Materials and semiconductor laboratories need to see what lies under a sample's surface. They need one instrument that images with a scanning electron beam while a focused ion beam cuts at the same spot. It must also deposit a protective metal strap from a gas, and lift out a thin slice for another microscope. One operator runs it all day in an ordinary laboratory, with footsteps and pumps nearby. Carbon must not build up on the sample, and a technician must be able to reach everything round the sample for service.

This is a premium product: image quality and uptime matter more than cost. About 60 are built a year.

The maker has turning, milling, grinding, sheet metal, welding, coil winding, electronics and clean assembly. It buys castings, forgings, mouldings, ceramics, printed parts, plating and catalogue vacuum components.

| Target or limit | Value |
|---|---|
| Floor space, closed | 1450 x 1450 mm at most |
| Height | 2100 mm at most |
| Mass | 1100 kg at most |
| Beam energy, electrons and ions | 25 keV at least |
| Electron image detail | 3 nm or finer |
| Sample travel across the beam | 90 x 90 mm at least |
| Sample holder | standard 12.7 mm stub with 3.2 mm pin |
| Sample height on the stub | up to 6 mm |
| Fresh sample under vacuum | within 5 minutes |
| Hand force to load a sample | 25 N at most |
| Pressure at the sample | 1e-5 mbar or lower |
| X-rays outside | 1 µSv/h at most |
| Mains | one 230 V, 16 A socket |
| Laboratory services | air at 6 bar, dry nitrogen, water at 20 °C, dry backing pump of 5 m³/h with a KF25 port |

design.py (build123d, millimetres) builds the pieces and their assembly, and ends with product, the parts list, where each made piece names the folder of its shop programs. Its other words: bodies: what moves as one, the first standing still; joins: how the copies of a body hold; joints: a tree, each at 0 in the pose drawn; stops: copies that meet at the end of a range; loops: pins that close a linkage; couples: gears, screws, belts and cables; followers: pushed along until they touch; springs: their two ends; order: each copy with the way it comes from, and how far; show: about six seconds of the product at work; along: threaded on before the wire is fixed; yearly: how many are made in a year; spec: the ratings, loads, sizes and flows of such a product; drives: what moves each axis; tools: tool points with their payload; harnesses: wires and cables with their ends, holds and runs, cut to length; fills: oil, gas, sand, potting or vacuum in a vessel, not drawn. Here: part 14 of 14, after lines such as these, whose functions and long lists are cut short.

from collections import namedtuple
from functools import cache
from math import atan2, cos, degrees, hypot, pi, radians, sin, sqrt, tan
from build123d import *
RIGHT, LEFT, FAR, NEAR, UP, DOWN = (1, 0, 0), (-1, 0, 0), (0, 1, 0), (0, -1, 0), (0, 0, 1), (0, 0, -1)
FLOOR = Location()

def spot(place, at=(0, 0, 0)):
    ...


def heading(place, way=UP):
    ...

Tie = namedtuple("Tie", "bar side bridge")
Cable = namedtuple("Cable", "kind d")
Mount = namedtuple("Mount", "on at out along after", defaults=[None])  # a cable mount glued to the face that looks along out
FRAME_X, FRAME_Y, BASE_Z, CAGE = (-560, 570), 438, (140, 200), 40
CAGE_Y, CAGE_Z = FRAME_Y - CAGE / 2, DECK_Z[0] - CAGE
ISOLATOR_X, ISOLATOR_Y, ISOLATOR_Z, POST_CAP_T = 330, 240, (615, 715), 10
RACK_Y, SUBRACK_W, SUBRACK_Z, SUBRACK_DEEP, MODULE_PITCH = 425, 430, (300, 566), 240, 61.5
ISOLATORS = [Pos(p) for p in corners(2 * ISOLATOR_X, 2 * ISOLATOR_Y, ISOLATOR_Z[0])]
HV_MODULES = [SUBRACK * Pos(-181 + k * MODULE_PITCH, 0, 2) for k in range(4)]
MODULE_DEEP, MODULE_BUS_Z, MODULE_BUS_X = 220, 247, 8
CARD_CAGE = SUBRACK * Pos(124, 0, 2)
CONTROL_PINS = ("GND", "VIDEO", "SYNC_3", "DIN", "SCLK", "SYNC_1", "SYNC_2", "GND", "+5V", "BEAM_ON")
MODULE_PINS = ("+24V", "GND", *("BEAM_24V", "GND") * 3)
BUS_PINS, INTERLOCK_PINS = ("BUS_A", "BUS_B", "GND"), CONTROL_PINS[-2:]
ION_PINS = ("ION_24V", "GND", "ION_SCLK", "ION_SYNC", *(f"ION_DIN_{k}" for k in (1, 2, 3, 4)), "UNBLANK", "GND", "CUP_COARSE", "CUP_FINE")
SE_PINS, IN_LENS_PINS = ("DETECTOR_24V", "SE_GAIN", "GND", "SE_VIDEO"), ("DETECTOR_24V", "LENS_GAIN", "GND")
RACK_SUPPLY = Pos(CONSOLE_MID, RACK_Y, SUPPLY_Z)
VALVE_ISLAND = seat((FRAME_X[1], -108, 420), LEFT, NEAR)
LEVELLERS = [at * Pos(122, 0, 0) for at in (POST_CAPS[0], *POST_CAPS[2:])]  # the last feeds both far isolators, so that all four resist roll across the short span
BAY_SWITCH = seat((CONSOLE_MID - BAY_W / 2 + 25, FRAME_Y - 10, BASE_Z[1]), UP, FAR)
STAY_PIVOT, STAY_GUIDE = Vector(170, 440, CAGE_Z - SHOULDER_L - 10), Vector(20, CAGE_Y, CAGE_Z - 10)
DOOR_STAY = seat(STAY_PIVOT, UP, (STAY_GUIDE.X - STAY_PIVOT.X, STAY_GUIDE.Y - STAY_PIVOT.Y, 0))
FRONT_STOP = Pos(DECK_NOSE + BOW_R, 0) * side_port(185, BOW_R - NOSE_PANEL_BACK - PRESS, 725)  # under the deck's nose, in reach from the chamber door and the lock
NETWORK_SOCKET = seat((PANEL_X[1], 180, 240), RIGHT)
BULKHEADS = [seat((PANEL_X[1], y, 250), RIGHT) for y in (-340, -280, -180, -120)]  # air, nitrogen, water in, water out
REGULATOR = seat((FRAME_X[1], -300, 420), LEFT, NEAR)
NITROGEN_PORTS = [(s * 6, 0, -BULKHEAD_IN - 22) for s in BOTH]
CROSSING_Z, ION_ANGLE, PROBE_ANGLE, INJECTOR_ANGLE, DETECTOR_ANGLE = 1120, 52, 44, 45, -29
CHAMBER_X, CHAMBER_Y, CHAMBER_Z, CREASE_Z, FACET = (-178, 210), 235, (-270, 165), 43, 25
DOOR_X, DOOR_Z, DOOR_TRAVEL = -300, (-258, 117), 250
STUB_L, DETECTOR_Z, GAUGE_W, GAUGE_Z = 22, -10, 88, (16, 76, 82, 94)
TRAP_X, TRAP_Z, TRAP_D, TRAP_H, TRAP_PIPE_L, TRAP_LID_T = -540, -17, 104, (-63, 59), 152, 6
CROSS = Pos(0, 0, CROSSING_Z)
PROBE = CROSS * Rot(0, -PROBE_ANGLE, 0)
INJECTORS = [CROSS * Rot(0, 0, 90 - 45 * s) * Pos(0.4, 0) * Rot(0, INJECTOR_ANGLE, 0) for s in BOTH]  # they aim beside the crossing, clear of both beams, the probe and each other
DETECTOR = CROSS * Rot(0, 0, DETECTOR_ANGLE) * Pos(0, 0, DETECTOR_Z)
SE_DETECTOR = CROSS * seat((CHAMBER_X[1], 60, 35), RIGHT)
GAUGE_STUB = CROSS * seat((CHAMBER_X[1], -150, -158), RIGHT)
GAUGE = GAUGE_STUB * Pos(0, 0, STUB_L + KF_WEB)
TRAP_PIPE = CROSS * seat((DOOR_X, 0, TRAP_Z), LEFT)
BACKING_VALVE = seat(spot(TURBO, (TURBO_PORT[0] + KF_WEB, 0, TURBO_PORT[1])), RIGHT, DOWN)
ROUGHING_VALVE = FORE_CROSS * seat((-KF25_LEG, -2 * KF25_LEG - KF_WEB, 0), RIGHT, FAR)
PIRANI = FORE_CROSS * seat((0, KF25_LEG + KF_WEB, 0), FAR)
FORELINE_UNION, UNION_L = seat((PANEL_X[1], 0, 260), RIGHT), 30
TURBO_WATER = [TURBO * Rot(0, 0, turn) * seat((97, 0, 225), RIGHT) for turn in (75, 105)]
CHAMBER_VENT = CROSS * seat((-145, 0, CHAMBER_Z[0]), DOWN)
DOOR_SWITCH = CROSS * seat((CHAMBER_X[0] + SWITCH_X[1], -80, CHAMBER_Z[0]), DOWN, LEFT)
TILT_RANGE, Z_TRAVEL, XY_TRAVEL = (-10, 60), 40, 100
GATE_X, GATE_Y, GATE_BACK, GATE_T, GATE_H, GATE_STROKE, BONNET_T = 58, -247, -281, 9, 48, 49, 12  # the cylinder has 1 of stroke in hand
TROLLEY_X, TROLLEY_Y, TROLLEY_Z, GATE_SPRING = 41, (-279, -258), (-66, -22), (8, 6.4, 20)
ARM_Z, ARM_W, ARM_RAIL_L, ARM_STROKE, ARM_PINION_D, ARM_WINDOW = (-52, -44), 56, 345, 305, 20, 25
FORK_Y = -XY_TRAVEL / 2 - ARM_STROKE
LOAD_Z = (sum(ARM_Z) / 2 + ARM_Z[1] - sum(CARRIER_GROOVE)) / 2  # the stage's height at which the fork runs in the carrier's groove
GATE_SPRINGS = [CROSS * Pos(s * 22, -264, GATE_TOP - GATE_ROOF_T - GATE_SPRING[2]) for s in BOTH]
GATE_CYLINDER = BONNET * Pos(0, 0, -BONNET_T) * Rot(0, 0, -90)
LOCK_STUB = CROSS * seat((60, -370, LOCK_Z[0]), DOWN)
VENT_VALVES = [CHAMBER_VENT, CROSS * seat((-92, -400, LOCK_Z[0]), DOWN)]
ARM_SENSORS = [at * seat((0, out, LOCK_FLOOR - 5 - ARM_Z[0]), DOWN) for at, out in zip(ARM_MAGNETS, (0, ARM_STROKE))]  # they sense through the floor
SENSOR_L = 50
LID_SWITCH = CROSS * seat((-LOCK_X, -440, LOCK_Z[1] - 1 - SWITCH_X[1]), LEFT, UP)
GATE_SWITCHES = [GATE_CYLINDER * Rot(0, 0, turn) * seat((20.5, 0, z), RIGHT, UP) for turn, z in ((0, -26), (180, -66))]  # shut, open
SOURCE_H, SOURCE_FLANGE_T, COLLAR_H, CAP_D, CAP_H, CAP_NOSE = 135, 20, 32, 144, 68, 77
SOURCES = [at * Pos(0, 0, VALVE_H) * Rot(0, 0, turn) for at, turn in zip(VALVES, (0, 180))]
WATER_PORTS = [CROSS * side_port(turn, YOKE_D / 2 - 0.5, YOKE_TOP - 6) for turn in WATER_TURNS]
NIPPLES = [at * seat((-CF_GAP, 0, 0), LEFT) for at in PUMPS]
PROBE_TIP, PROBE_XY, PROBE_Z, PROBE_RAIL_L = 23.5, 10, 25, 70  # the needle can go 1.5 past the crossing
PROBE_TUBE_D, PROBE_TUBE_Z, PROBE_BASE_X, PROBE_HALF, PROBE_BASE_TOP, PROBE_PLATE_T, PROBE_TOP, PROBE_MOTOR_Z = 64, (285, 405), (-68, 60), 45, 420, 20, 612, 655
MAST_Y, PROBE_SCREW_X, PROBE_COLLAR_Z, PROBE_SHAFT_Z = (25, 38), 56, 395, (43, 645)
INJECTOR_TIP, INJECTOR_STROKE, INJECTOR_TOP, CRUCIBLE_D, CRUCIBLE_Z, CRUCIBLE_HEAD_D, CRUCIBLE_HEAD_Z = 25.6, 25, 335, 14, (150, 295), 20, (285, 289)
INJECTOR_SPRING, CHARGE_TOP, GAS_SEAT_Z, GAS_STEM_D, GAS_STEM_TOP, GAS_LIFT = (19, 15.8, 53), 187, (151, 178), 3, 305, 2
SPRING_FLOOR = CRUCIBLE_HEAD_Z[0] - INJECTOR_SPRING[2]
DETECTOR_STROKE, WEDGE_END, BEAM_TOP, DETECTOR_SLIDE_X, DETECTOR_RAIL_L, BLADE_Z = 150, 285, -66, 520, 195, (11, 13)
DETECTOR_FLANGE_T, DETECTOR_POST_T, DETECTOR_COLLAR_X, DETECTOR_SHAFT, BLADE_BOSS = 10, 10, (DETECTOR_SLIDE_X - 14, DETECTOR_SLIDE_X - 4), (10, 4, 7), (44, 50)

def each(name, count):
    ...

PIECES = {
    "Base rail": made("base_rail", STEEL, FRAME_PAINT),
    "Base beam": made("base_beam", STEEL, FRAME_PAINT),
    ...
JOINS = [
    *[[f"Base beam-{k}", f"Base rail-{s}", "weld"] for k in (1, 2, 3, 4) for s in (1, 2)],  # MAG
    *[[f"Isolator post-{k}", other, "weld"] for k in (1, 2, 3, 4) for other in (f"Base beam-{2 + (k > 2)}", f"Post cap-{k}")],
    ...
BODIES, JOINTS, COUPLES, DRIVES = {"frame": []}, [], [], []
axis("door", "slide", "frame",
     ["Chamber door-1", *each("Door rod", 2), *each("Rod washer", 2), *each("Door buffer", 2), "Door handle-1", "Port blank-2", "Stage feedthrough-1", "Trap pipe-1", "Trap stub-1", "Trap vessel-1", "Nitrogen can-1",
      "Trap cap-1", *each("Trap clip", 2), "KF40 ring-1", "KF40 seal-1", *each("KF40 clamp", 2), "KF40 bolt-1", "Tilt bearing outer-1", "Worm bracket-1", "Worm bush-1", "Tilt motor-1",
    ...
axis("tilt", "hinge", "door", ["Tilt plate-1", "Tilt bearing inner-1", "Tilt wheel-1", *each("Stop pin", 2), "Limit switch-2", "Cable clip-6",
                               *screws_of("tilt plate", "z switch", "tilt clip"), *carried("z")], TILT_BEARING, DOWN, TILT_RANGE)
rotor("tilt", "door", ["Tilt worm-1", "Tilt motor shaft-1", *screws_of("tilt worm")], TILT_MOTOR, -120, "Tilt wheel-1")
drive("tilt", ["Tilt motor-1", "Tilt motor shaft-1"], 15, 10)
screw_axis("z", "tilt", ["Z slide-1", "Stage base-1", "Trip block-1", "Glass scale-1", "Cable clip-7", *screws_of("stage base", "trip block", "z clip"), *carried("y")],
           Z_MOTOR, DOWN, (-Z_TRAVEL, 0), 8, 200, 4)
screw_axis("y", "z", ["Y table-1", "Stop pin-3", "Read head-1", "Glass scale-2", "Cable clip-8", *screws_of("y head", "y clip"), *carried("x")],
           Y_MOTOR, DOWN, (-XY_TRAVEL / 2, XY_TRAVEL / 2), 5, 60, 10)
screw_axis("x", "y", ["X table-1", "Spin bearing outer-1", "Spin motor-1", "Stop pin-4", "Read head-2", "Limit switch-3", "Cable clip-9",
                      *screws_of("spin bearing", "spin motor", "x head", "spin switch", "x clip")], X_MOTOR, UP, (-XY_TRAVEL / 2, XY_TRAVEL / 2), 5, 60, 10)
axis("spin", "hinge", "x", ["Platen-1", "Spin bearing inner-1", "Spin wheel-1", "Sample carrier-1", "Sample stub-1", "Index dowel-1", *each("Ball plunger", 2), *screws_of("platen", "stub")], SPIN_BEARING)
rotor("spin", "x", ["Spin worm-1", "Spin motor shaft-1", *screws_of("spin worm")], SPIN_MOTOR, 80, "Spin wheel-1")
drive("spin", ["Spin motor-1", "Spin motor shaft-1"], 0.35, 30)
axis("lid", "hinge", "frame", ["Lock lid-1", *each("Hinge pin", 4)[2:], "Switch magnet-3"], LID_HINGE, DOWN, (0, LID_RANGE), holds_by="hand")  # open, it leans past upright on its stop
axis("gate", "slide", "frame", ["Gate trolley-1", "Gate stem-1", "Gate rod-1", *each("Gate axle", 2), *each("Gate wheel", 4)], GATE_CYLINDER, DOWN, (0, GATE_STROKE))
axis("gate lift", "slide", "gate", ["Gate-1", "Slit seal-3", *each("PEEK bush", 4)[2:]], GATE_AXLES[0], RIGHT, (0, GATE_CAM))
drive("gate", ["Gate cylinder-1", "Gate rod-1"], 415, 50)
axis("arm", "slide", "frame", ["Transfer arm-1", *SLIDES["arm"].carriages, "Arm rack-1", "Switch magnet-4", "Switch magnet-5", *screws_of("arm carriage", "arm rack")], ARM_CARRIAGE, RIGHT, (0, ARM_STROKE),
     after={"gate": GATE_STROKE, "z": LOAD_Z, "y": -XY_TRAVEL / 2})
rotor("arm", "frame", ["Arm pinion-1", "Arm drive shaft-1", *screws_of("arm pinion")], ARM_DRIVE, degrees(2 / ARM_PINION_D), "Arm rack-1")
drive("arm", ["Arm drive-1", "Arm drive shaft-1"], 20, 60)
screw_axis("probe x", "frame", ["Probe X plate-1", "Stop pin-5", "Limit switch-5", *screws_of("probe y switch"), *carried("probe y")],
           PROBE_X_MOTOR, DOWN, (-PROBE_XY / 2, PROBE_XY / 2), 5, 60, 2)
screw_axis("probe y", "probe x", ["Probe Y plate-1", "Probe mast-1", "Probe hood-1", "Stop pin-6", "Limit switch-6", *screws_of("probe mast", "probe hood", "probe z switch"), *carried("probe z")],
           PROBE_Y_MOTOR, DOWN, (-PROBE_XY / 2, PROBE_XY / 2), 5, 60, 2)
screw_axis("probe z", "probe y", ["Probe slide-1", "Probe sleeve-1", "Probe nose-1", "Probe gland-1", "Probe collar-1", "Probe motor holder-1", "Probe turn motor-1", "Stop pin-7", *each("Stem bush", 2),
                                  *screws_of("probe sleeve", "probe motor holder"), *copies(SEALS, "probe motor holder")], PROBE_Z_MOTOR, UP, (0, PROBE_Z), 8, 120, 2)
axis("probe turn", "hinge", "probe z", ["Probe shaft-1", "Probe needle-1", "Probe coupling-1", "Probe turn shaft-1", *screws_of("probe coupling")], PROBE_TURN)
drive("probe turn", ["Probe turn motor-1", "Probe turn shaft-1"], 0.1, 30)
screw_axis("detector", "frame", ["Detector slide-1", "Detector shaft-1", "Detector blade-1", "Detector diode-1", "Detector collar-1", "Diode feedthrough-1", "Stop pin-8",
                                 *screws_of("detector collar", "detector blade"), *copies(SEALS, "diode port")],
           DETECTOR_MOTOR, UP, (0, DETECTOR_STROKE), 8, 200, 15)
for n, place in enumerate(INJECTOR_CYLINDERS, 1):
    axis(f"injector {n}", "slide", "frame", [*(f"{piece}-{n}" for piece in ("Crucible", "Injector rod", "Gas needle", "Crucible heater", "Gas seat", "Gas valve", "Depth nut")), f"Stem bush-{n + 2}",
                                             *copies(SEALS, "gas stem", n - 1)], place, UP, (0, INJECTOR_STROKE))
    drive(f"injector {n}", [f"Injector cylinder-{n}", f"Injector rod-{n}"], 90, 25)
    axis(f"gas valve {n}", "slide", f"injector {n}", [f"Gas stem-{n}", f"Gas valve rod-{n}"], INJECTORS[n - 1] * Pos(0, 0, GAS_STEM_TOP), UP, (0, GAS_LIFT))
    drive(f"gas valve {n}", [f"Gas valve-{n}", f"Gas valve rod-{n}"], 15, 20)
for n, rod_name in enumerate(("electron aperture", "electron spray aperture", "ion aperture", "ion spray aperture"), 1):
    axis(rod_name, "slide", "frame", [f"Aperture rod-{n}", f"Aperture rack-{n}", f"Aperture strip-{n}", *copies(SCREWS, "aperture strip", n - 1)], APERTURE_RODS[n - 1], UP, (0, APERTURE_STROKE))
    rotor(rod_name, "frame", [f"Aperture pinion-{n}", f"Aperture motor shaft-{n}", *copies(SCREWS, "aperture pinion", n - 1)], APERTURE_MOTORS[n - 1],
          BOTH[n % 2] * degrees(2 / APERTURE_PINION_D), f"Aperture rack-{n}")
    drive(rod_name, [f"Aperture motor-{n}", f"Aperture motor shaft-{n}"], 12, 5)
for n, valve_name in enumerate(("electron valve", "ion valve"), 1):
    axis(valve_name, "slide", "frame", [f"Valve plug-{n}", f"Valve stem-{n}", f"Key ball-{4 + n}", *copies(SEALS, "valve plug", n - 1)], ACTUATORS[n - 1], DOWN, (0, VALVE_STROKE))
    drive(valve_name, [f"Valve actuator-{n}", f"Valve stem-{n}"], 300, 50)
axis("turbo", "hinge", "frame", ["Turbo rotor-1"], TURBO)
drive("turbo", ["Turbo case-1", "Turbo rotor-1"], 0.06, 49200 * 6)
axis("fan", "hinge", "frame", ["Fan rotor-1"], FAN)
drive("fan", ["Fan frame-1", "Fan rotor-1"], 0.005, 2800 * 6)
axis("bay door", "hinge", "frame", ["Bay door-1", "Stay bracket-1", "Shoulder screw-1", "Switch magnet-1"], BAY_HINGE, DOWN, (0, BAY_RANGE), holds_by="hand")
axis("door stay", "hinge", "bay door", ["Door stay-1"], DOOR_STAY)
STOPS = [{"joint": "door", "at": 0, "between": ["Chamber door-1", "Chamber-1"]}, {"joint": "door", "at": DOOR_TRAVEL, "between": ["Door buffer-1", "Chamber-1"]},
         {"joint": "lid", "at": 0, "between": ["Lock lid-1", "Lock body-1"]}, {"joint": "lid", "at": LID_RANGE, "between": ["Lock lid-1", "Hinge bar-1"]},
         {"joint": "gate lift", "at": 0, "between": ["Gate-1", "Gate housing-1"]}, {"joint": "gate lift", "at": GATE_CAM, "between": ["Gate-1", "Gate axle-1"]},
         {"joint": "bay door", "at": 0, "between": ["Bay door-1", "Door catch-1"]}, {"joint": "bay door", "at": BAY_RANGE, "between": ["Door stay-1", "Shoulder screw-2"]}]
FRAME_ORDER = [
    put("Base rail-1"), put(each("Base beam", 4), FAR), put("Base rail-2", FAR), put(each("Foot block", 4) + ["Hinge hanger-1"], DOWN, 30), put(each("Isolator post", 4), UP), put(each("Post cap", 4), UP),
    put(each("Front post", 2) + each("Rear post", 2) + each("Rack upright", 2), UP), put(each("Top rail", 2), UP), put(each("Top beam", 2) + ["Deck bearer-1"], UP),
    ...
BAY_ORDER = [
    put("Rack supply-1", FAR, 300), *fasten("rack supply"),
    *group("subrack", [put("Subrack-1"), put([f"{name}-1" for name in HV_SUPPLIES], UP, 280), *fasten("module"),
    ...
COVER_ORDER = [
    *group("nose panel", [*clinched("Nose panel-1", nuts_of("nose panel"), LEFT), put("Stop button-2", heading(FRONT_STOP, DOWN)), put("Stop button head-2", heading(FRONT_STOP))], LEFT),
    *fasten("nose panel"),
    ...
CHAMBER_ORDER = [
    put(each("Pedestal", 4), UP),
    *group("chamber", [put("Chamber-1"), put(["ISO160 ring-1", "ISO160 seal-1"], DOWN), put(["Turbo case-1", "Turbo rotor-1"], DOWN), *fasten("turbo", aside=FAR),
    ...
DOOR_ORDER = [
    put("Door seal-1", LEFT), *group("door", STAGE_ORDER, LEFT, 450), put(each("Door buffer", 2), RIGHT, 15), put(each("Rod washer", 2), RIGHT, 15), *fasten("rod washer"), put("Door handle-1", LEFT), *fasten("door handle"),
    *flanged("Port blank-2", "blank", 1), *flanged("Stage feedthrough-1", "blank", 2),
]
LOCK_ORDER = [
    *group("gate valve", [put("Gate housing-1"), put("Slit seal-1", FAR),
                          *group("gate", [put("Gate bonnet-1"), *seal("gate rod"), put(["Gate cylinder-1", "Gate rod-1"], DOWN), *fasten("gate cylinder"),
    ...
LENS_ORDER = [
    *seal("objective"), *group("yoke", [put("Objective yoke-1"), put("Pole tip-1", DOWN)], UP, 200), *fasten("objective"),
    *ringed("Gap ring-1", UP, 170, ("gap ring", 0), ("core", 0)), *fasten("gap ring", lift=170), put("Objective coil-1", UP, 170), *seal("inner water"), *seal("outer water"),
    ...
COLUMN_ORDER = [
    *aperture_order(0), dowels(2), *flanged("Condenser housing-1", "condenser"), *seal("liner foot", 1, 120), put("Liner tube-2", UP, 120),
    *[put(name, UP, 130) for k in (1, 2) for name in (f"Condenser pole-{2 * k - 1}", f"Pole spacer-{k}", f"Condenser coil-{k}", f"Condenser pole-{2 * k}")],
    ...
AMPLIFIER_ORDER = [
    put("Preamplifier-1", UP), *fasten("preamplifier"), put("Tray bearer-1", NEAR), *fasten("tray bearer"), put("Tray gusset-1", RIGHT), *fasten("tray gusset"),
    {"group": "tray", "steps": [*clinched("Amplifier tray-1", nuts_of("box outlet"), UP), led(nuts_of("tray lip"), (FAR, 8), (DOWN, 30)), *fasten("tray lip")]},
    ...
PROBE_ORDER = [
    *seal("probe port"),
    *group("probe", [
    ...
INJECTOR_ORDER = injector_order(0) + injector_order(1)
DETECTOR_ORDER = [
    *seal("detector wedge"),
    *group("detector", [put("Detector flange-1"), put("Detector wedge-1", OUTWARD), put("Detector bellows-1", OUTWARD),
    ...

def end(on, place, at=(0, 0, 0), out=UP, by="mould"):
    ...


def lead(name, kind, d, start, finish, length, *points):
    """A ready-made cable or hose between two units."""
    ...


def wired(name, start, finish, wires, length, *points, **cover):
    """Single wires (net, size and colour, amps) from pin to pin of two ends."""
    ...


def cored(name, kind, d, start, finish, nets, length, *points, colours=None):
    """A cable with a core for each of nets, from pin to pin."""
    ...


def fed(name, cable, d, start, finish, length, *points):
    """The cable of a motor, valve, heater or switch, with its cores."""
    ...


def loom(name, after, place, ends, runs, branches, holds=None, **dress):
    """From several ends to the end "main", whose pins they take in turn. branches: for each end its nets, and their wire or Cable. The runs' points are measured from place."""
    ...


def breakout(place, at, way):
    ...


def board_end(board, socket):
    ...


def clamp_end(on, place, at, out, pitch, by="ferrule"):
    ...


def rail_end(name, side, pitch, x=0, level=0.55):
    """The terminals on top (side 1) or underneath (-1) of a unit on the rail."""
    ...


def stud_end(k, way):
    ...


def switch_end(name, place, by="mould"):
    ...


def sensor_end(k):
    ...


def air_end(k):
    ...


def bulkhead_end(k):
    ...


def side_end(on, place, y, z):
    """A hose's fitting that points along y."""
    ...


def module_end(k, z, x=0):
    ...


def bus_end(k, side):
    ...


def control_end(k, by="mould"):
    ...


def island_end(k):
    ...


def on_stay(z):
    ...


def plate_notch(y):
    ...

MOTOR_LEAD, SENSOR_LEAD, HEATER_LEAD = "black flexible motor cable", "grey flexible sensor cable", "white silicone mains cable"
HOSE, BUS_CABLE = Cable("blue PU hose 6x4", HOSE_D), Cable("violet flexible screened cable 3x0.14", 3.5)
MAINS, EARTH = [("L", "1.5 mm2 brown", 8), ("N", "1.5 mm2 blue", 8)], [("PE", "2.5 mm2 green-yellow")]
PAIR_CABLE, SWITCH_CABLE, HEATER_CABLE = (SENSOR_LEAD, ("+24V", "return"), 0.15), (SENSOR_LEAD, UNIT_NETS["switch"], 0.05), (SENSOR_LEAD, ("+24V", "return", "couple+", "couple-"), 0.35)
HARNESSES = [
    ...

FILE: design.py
    cored("Front stop", "yellow flexible control cable 4x0.5", 5.7, clamp_end("Stop button-2", FRONT_STOP, (0, 0, -47), DOWN, 5), rail_end("Safety relay-1", -1, 5, level=0.25), ("S31", "S32", "S41", "S42"), [170, 215, 405, 405, 230, 415, 740],
          (-535, -215, 730), Mount("Top beam-1", (FRAME_X[0] + CAGE / 2, -310, CAGE_Z), DOWN, NEAR), (-490, -380, 750), *[Mount("Top rail-1", (x, 8 - CAGE_Y, CAGE_Z), DOWN, RIGHT) for x in (-380, 10, 400)], (505, -375, 750),
          *[Mount("Top beam-2", (FRAME_X[1] - CAGE / 2 - 8, y, CAGE_Z), DOWN, FAR) for y in (-280, 120)], (520, 260, 690), (470, 270, 500), (480, 265, 310), (525, 225, 270)),
    wired("Contactor coil", rail_end("Safety relay-1", -1, 7), rail_end("Contactor-1", -1, 15, level=0.62), [("A1", "0.75 mm2 red", 0.25), ("A2", "0.75 mm2 black", 0.25)], 75, (502, 185, 312)),
    wired("Contactor", rail_end("Contactor-1", 1, 30), rail_end("Rail terminal-1", 1, 5.2, 2.6), MAINS, 115, (515, 160, 470), (538, 140, 455), cover="sleeve"),
    wired("Terminal earth", rail_end("Rail terminal-3", 1, 1), stud_end(2, DOWN), EARTH, 95, (540, 120, 440), (555, 100, 430)),
    cored("Rack mains", "black flexible mains cable 3x1.5", 8, rail_end("Rail terminal-2", -1, 5.2), clamp_end("Rack supply-1", RACK_SUPPLY, (150, -SUBRACK_DEEP, -20), NEAR, 9), ("L", "N", "PE"), 505,
          (520, 135, 280), (400, 130, 225), (200, 130, 222), colours=("brown", "blue", "green-yellow")),
    lead("Network", "grey Cat6 cable", 5.5, end("Network socket-1", NETWORK_SOCKET, (0, 0, -32), DOWN, "RJ45"), end("Motor controller-1", CARD_CAGE, (15, -200, 10), NEAR, "RJ45"), [230, 330],
         (450, 160, 215), Mount("Base beam-3", (ISOLATOR_X, 90, BASE_Z[1]), UP, LEFT), (200, 80, 230), (151, 130, 305)),
    lead("Controller supply", "black power cable", 8, end("Rack supply-1", RACK_SUPPLY, (105, -SUBRACK_DEEP, 0), NEAR), control_end(22), 200, (117, 140, 262), (120, 150, 322)),
    wired("Scan supply", clamp_end("Rack supply-1", RACK_SUPPLY, (170, -SUBRACK_DEEP, 25), NEAR, 7), board_end("Scan", 1), [("SUPPLY", "1.5 mm2 red", 8), ("GND", "1.5 mm2 black", 8)], 140, (184, 150, 300), (184, 175, 338)),
    lead("Imaging network", "grey Cat6 cable", 5.5, control_end(15, "RJ45"), {**board_end("Imaging", 10), "out": list(NEAR)}, 210, (140, 150, 380), (90, 150, 355)),
    wired("Imaging supply", clamp_end("Rack supply-1", RACK_SUPPLY, (80, -SUBRACK_DEEP, 25), NEAR, 7), board_end("Imaging", 1), [("SUPPLY", "0.75 mm2 red", 1.5), ("GND", "0.75 mm2 black", 1.5)], 135,
          (88, 150, 290), (80, 175, 333)),
    cored("Scan control", "grey flexible control cable 10x0.14", 5.5, board_end("Imaging", 7), board_end("Scan", 4), CONTROL_PINS, 230, (92, 150, 436), (168, 150, 425)),
    cored("Ion control", "grey flexible control cable 12x0.14", 6, board_end("Imaging", 8), board_end("Deflection", 1), ION_PINS, 185, (72, 160, 400), (55, 160, 345)),
    cored("Interlock", SENSOR_LEAD, 3, control_end(12), board_end("Imaging", 9), INTERLOCK_PINS, 175, (140, 175, 408), (88, 175, 370)),
    cored("Module bus", *BUS_CABLE, board_end("Imaging", 2), bus_end(4, 1), BUS_PINS, 150, (70, 165, 535), (32, 165, 552)),
    *[cored(f"Module link {k}", *BUS_CABLE, bus_end(k + 1, -1), bus_end(k, 1), BUS_PINS, 125, spot(HV_MODULES[k - 1], (MODULE_PITCH / 2, -MODULE_DEEP - 45, MODULE_BUS_Z))) for k in (3, 2, 1)],
    loom("Module supply", "@fan", FLOOR, {"main": board_end("Scan", 5), **{f"module{k}": module_end(k, 20) for k in (4, 3, 2, 1)}},
         [["main", 170, (165, 165, 350), "fork"], *(["fork", 85 + 63 * (4 - k), (HV_MODULES[k - 1].position.X + 15, 170, 322), f"module{k}"] for k in (4, 3, 2, 1))],
         {f"module{4 - k}": (MODULE_PINS[2 * k:2 * k + 2], Cable("black flexible cable 2x0.5", 4.8)) for k in range(4)}, {"fork": breakout(FLOOR, (70, 165, 322), LEFT)}),
    fed("Bay switch", PAIR_CABLE, 3, switch_end("Guard switch-1", BAY_SWITCH), control_end(23), [300, 365],
        (-248, 250, 215), (-235, 180, 250), Mount("Rack supply-1", spot(RACK_SUPPLY, (-190, -SUBRACK_DEEP, 25)), NEAR, RIGHT), (20, 160, 280), (85, 150, 310)),
    lead("Sensor bus", SENSOR_LEAD, 6.5, sensor_end(8), control_end(14), 775, (-48, -200, 815), (-62, -130, 800), (-68, -80, 760), (-80, -75, 600), (0, 100, 480)),
    fed("Chamber vent", PAIR_CABLE, 4.5, end("Vent valve-1", CHAMBER_VENT, (0, 11, 42), FAR), sensor_end(0), 240, (-155, -90, 805), (-168, -150, 800), (-162, -205, 808)),
    fed("Door switch", PAIR_CABLE, 3, switch_end("Guard switch-2", DOOR_SWITCH), sensor_end(3), 205, (-125, -88, 835), (-98, -140, 815), (-108, -205, 812)),
    fed("Lid switch", PAIR_CABLE, 3, switch_end("Guard switch-3", LID_SWITCH), sensor_end(1), 435, (-127.5, -440, 1000), (-135, -380, 920), (-142, -260, 850)),
    fed("Lock vent", PAIR_CABLE, 4.5, end("Vent valve-2", VENT_VALVES[1], (0, 0, 52)), sensor_end(2), 275, (-100, -370, 915), (-126, -260, 845)),
    fed("Arm home", SWITCH_CABLE, 4.5, end("Arm sensor-1", ARM_SENSORS[0], (0, 0, SENSOR_L)), sensor_end(4), 360, (-30, -425, 930), (-80, -350, 880), (-100, -255, 838)),
    fed("Arm out", SWITCH_CABLE, 4.5, end("Arm sensor-2", ARM_SENSORS[1], (0, 0, SENSOR_L)), sensor_end(5), 330, (10, -340, 910), (-70, -315, 868), (-86, -252, 835)),
    fed("Gate shut", PAIR_CABLE, 2, end("Gate switch-1", GATE_SWITCHES[0], (-11, 0, 4.3), LEFT), sensor_end(6), 225, (0, -291, 890), (-30, -270, 850), (-68, -238, 820)),
    fed("Gate open", PAIR_CABLE, 2, end("Gate switch-2", GATE_SWITCHES[1], (-11, 0, 4.3), LEFT), sensor_end(7), 160, (-5, -240, 860), (-50, -230, 820)),
    fed("Chamber gauge", SWITCH_CABLE, 5.5, end("Chamber gauge-1", GAUGE, (0, 0, GAUGE_Z[-1])), control_end(16), [220, 775], (365, -152, 940), Tie(2, 1, -13), (345, -140, 620), (340, -10, 410), (190, 100, 380)),
    fed("Pirani", SWITCH_CABLE, 5.5, end("Pirani gauge-1", PIRANI, (0, 16.5, 50), FAR), control_end(7), 190, (160, 108, 500), (125, 165, 475)),
    cored("Electron detector", SENSOR_LEAD, 6, end("Electron detector-1", SE_DETECTOR, (0, 0, 116)), board_end("Imaging", 3), SE_PINS, [425, 515],
          (355, 72, 1130), (320, 60, 950), Tie(1, 1, 4), (285, 50, 610), (190, 110, 530), (92, 135, 514)),
    lead("Air supply", *HOSE, bulkhead_end(1), end("Air regulator-1", REGULATOR, (20, 0, 23), RIGHT, "fitting"), 270, (500, -345, 275), (520, -370, 380), (545, -355, 420)),
    lead("Island air", *HOSE, air_end(3), end("Valve island-1", VALVE_ISLAND, (66, 9, 32), RIGHT, "fitting"), 90),
    lead("Front leveller air", *HOSE, air_end(2), side_end("Levelling valve-1", LEVELLERS[0], -15, 25), 935, (520, -228, 400), (450, -270, 410), (380, -330, 480), (-140, -330, 600), (-205, -295, 638)),
    lead("Near leveller air", *HOSE, air_end(1), side_end("Levelling valve-2", LEVELLERS[1], -15, 25), 550, (550, -228, 450), (480, -270, 520), (380, -335, 580), (230, -330, 625)),
    lead("Far leveller air", *HOSE, air_end(0), side_end("Levelling valve-3", LEVELLERS[2], 15, 25), 985, (550, -225, 390), (480, -150, 370), (420, 150, 480), (400, 330, 580), (230, 330, 625)),
    lead("Front isolator air", *HOSE, side_end("Levelling valve-1", LEVELLERS[0], -15, 55), side_end("Air isolator-1", ISOLATORS[0], -54, 55), 235, (-215, -325, 670), (-320, -335, 670)),
    lead("Isolator link", *HOSE, side_end("Air isolator-4", ISOLATORS[3] * Rot(0, 0, 40), 54, 70), side_end("Air isolator-2", ISOLATORS[1] * Rot(0, 0, -40), 54, 70), 715, (200, 305, 690), (-200, 305, 690)),
    *[lead(f"{name} isolator air", *HOSE, side_end(f"Levelling valve-{k}", LEVELLERS[k - 1], 15 * s, 55), side_end(f"Air isolator-{k + 1}", ISOLATORS[k], 54 * s, 55), 210,
           (215, 325 * s, 670), (320, 335 * s, 670)) for name, k, s in (("Near", 2, -1), ("Far", 3, 1))],
    lead("Backing valve air", *HOSE, end("Angle valve-1", BACKING_VALVE, (0, 0, 167), by="fitting"), island_end(5), 405, (380, -10, 650), (505, -100, 540)),
    lead("Roughing valve air", *HOSE, end("Angle valve-2", ROUGHING_VALVE, (0, 0, 167), by="fitting"), island_end(7), 325, (400, -120, 560), (510, -136, 515)),
    lead("Gate return air", *HOSE, end("Gate cylinder-1", GATE_CYLINDER, (0, -23.5, -6), NEAR, "fitting"), island_end(8), [355, 715],
         (-85, -275, 950), (-80, -283, 860), (-45, -290, 820), (-5, -288, 800), plate_notch(-285), (35, -296, 690), (240, -180, 585), (480, -150, 550)),
    lead("Chamber nitrogen", *HOSE, end("Nitrogen branch-1", BULKHEADS[1], NITROGEN_PORTS[1], DOWN, "fitting"), end("Vent valve-1", CHAMBER_VENT, (0, -10, 15), NEAR, "fitting"), 1175,
         (450, -240, 255), (380, -170, 280), (-50, -60, 450), (-95, 35, 640), (-95, 42, 765), (-135, 55, 815)),
    lead("Lock nitrogen", *HOSE, end("Nitrogen branch-1", BULKHEADS[1], NITROGEN_PORTS[0], DOWN, "fitting"), end("Vent valve-2", VENT_VALVES[1], (0, -10, 15), NEAR, "fitting"), 1205,
         (400, -305, 280), (150, -295, 560), (100, -275, 780), (95, -282, 850), (0, -320, 862), (-95, -320, 900), (-95, -345, 985)),
    lead("Water in", *HOSE, bulkhead_end(3), end("Turbo case-1", TURBO_WATER[1], by="fitting"), 885, (400, -165, 250), (100, -170, 330), (-45, -175, 540), (-38, -140, 615)),
    lead("Lens water", *HOSE, end("Water fitting-1", WATER_PORTS[0], (0, 0, 18), by="fitting"), end("Turbo case-1", TURBO_WATER[0], by="fitting"), [195, 675, 670],
         (100, 112, 1372), on_stay(1368), (305, 105, 1290), (310, 110, 1150), (350, 40, 900), Tie(2, 1, 1), (330, -60, 590), (150, -150, 530), (45, -160, 575)),
    lead("Water out", *HOSE, end("Water fitting-2", WATER_PORTS[1], (0, 0, 18), by="fitting"), bulkhead_end(4), [240, 715, 660],
         (60, 135, 1378), (140, 110, 1380), on_stay(1380), (320, 108, 1300), (322, 115, 1150), (360, 20, 900), Tie(2, 1, -2), (370, -70, 540), (430, -118, 290)),
]

product = {
    "name": "Dual beam FIB-SEM microscope with load lock",
    "yearly": 60,
    "pieces": PIECES,
    "bodies": BODIES,
    "joins": JOINS,
    "joints": JOINTS,
    "stops": STOPS,
    "loops": [{"between": ["door stay", "frame"], "type": "slot", "at": list(STAY_GUIDE), "axis": list(UP), "along": heading(DOOR_STAY, RIGHT)}],
    "couples": COUPLES,
    "drives": DRIVES,
    "followers": [{"joint": "gate lift", "between": ["PEEK bush-3", "Gate housing-1"], "toward": 1}],
    "springs": [{"copy": "Probe bellows-1", "from": ["frame", spot(PROBE, (0, 0, PROBE_TUBE_Z[0]))], "to": ["probe z", spot(PROBE, (0, 0, PROBE_COLLAR_Z))]},
                {"copy": "Detector bellows-1", "from": ["frame", spot(DETECTOR, (WEDGE_END, 0, 0))], "to": ["detector", spot(DETECTOR, (DETECTOR_COLLAR_X[0], 0, 0))]},
                *[{"copy": f"Gate spring-{k}", "from": ["gate", spot(at)], "to": ["gate lift", spot(at, (0, 0, GATE_SPRING[2]))]} for k, at in enumerate(GATE_SPRINGS, 1)],
                *[{"copy": f"Injector spring-{k}", "from": ["frame", spot(at, (0, 0, SPRING_FLOOR))], "to": [f"injector {k}", spot(at, (0, 0, CRUCIBLE_HEAD_Z[0]))]} for k, at in enumerate(INJECTORS, 1)]],
    # No air stays round the 30 kV pins and leads. To change a source the liquid is drawn off; cap and collar then lift off, and the CF100 bolts lie open.
    "fills": [{"in": name, "of": "perfluoropolyether insulating oil", "litres": litres} for piece, litres in (("Source cap", 0.44), ("Source collar", 0.22)) for name in each(piece, 2)],
    "tools": [{"on": "Platen-1", "at": spot(CROSS), "payload_kg": 0.5}, {"on": "Transfer arm-1", "at": spot(CROSS, (0, FORK_Y, ARM_Z[1])), "payload_kg": 0.2},
              {"on": "Probe needle-1", "at": spot(PROBE, (0, 0, PROBE_TIP)), "payload_kg": 0.001}],
    "harnesses": HARNESSES,

    "order": FRAME_ORDER + CHAMBER_ORDER + DOOR_ORDER + LENS_ORDER + INJECTOR_ORDER + COLUMN_ORDER + LOCK_ORDER + PROBE_ORDER + DETECTOR_ORDER + AMPLIFIER_ORDER + BAY_ORDER + COVER_ORDER,
    "show": [{"move": {"lid": 70}, "seconds": 0.8}, {"move": {"lid": 0, "z": LOAD_Z, "y": -XY_TRAVEL / 2}, "seconds": 0.8},  # load
             {"move": {"gate": GATE_STROKE}, "seconds": 0.3}, {"move": {"arm": ARM_STROKE}, "seconds": 0.6}, {"move": {"arm": 0}, "seconds": 0.6},
             {"move": {"gate": 0, "x": 30, "y": 0, "z": 0, "spin": 180, "electron aperture": 6, "ion aperture": 9}, "seconds": 0.6},
             {"move": {"x": 0, "detector": DETECTOR_STROKE}, "seconds": 0.5}, {"move": {"detector": 0}, "seconds": 0.4},  # image
             {"move": {"tilt": ION_ANGLE}, "seconds": 0.6}, {"move": {"tilt": 0}, "seconds": 0.4},  # cut
             {"move": {"injector 1": INJECTOR_STROKE, "gas valve 1": GAS_LIFT, "probe z": PROBE_TIP}, "seconds": 0.5}, {"move": {"injector 1": 0, "gas valve 1": 0, "probe z": 0, "probe turn": 180}, "seconds": 0.5},  # lift out
             {"move": {"probe x": -4, "probe y": 4, "z": -20}, "seconds": 0.3}, {"move": {"door": DOOR_TRAVEL, "bay door": 80}, "seconds": 1},  # service
             {"move": {"tilt": ION_ANGLE, "spin": 360}, "seconds": 0.8}],
    "spec": {"grams": 950000,
             "volts": 230, "watts": 1500, "mbar": 3e-6, "vacuum": ["Chamber-1", "Chamber door-1", "Gate housing-1", "Lock body-1", "Trap vessel-1", *each("Source chamber", 2)],
             "mates": [["Chamber-1", "ISO-F160", spot(CROSS, (0, 0, CHAMBER_Z[0])), list(DOWN)], ["Trap pipe-1", "KF40", spot(TRAP_PIPE, (0, 0, TRAP_PIPE_L)), list(LEFT)],
                       ["Port stub-1", "KF25", spot(GAUGE_STUB, (0, 0, STUB_L)), list(RIGHT)], ["Port stub-2", "KF25", spot(LOCK_STUB, (0, 0, STUB_L)), list(DOWN)],
                       ["Foreline union-1", "KF25", spot(FORELINE_UNION, (0, 0, UNION_L)), list(RIGHT)],
                       *[[f"Source chamber-{k}", "CF100", spot(at, (0, 0, SOURCE_H)), heading(at)] for k, at in enumerate(SOURCES, 1)],
                       *[[f"Pump nipple-{k}", "CF40", spot(at), heading(at, DOWN)] for k, at in enumerate(NIPPLES, 1)]]},
}
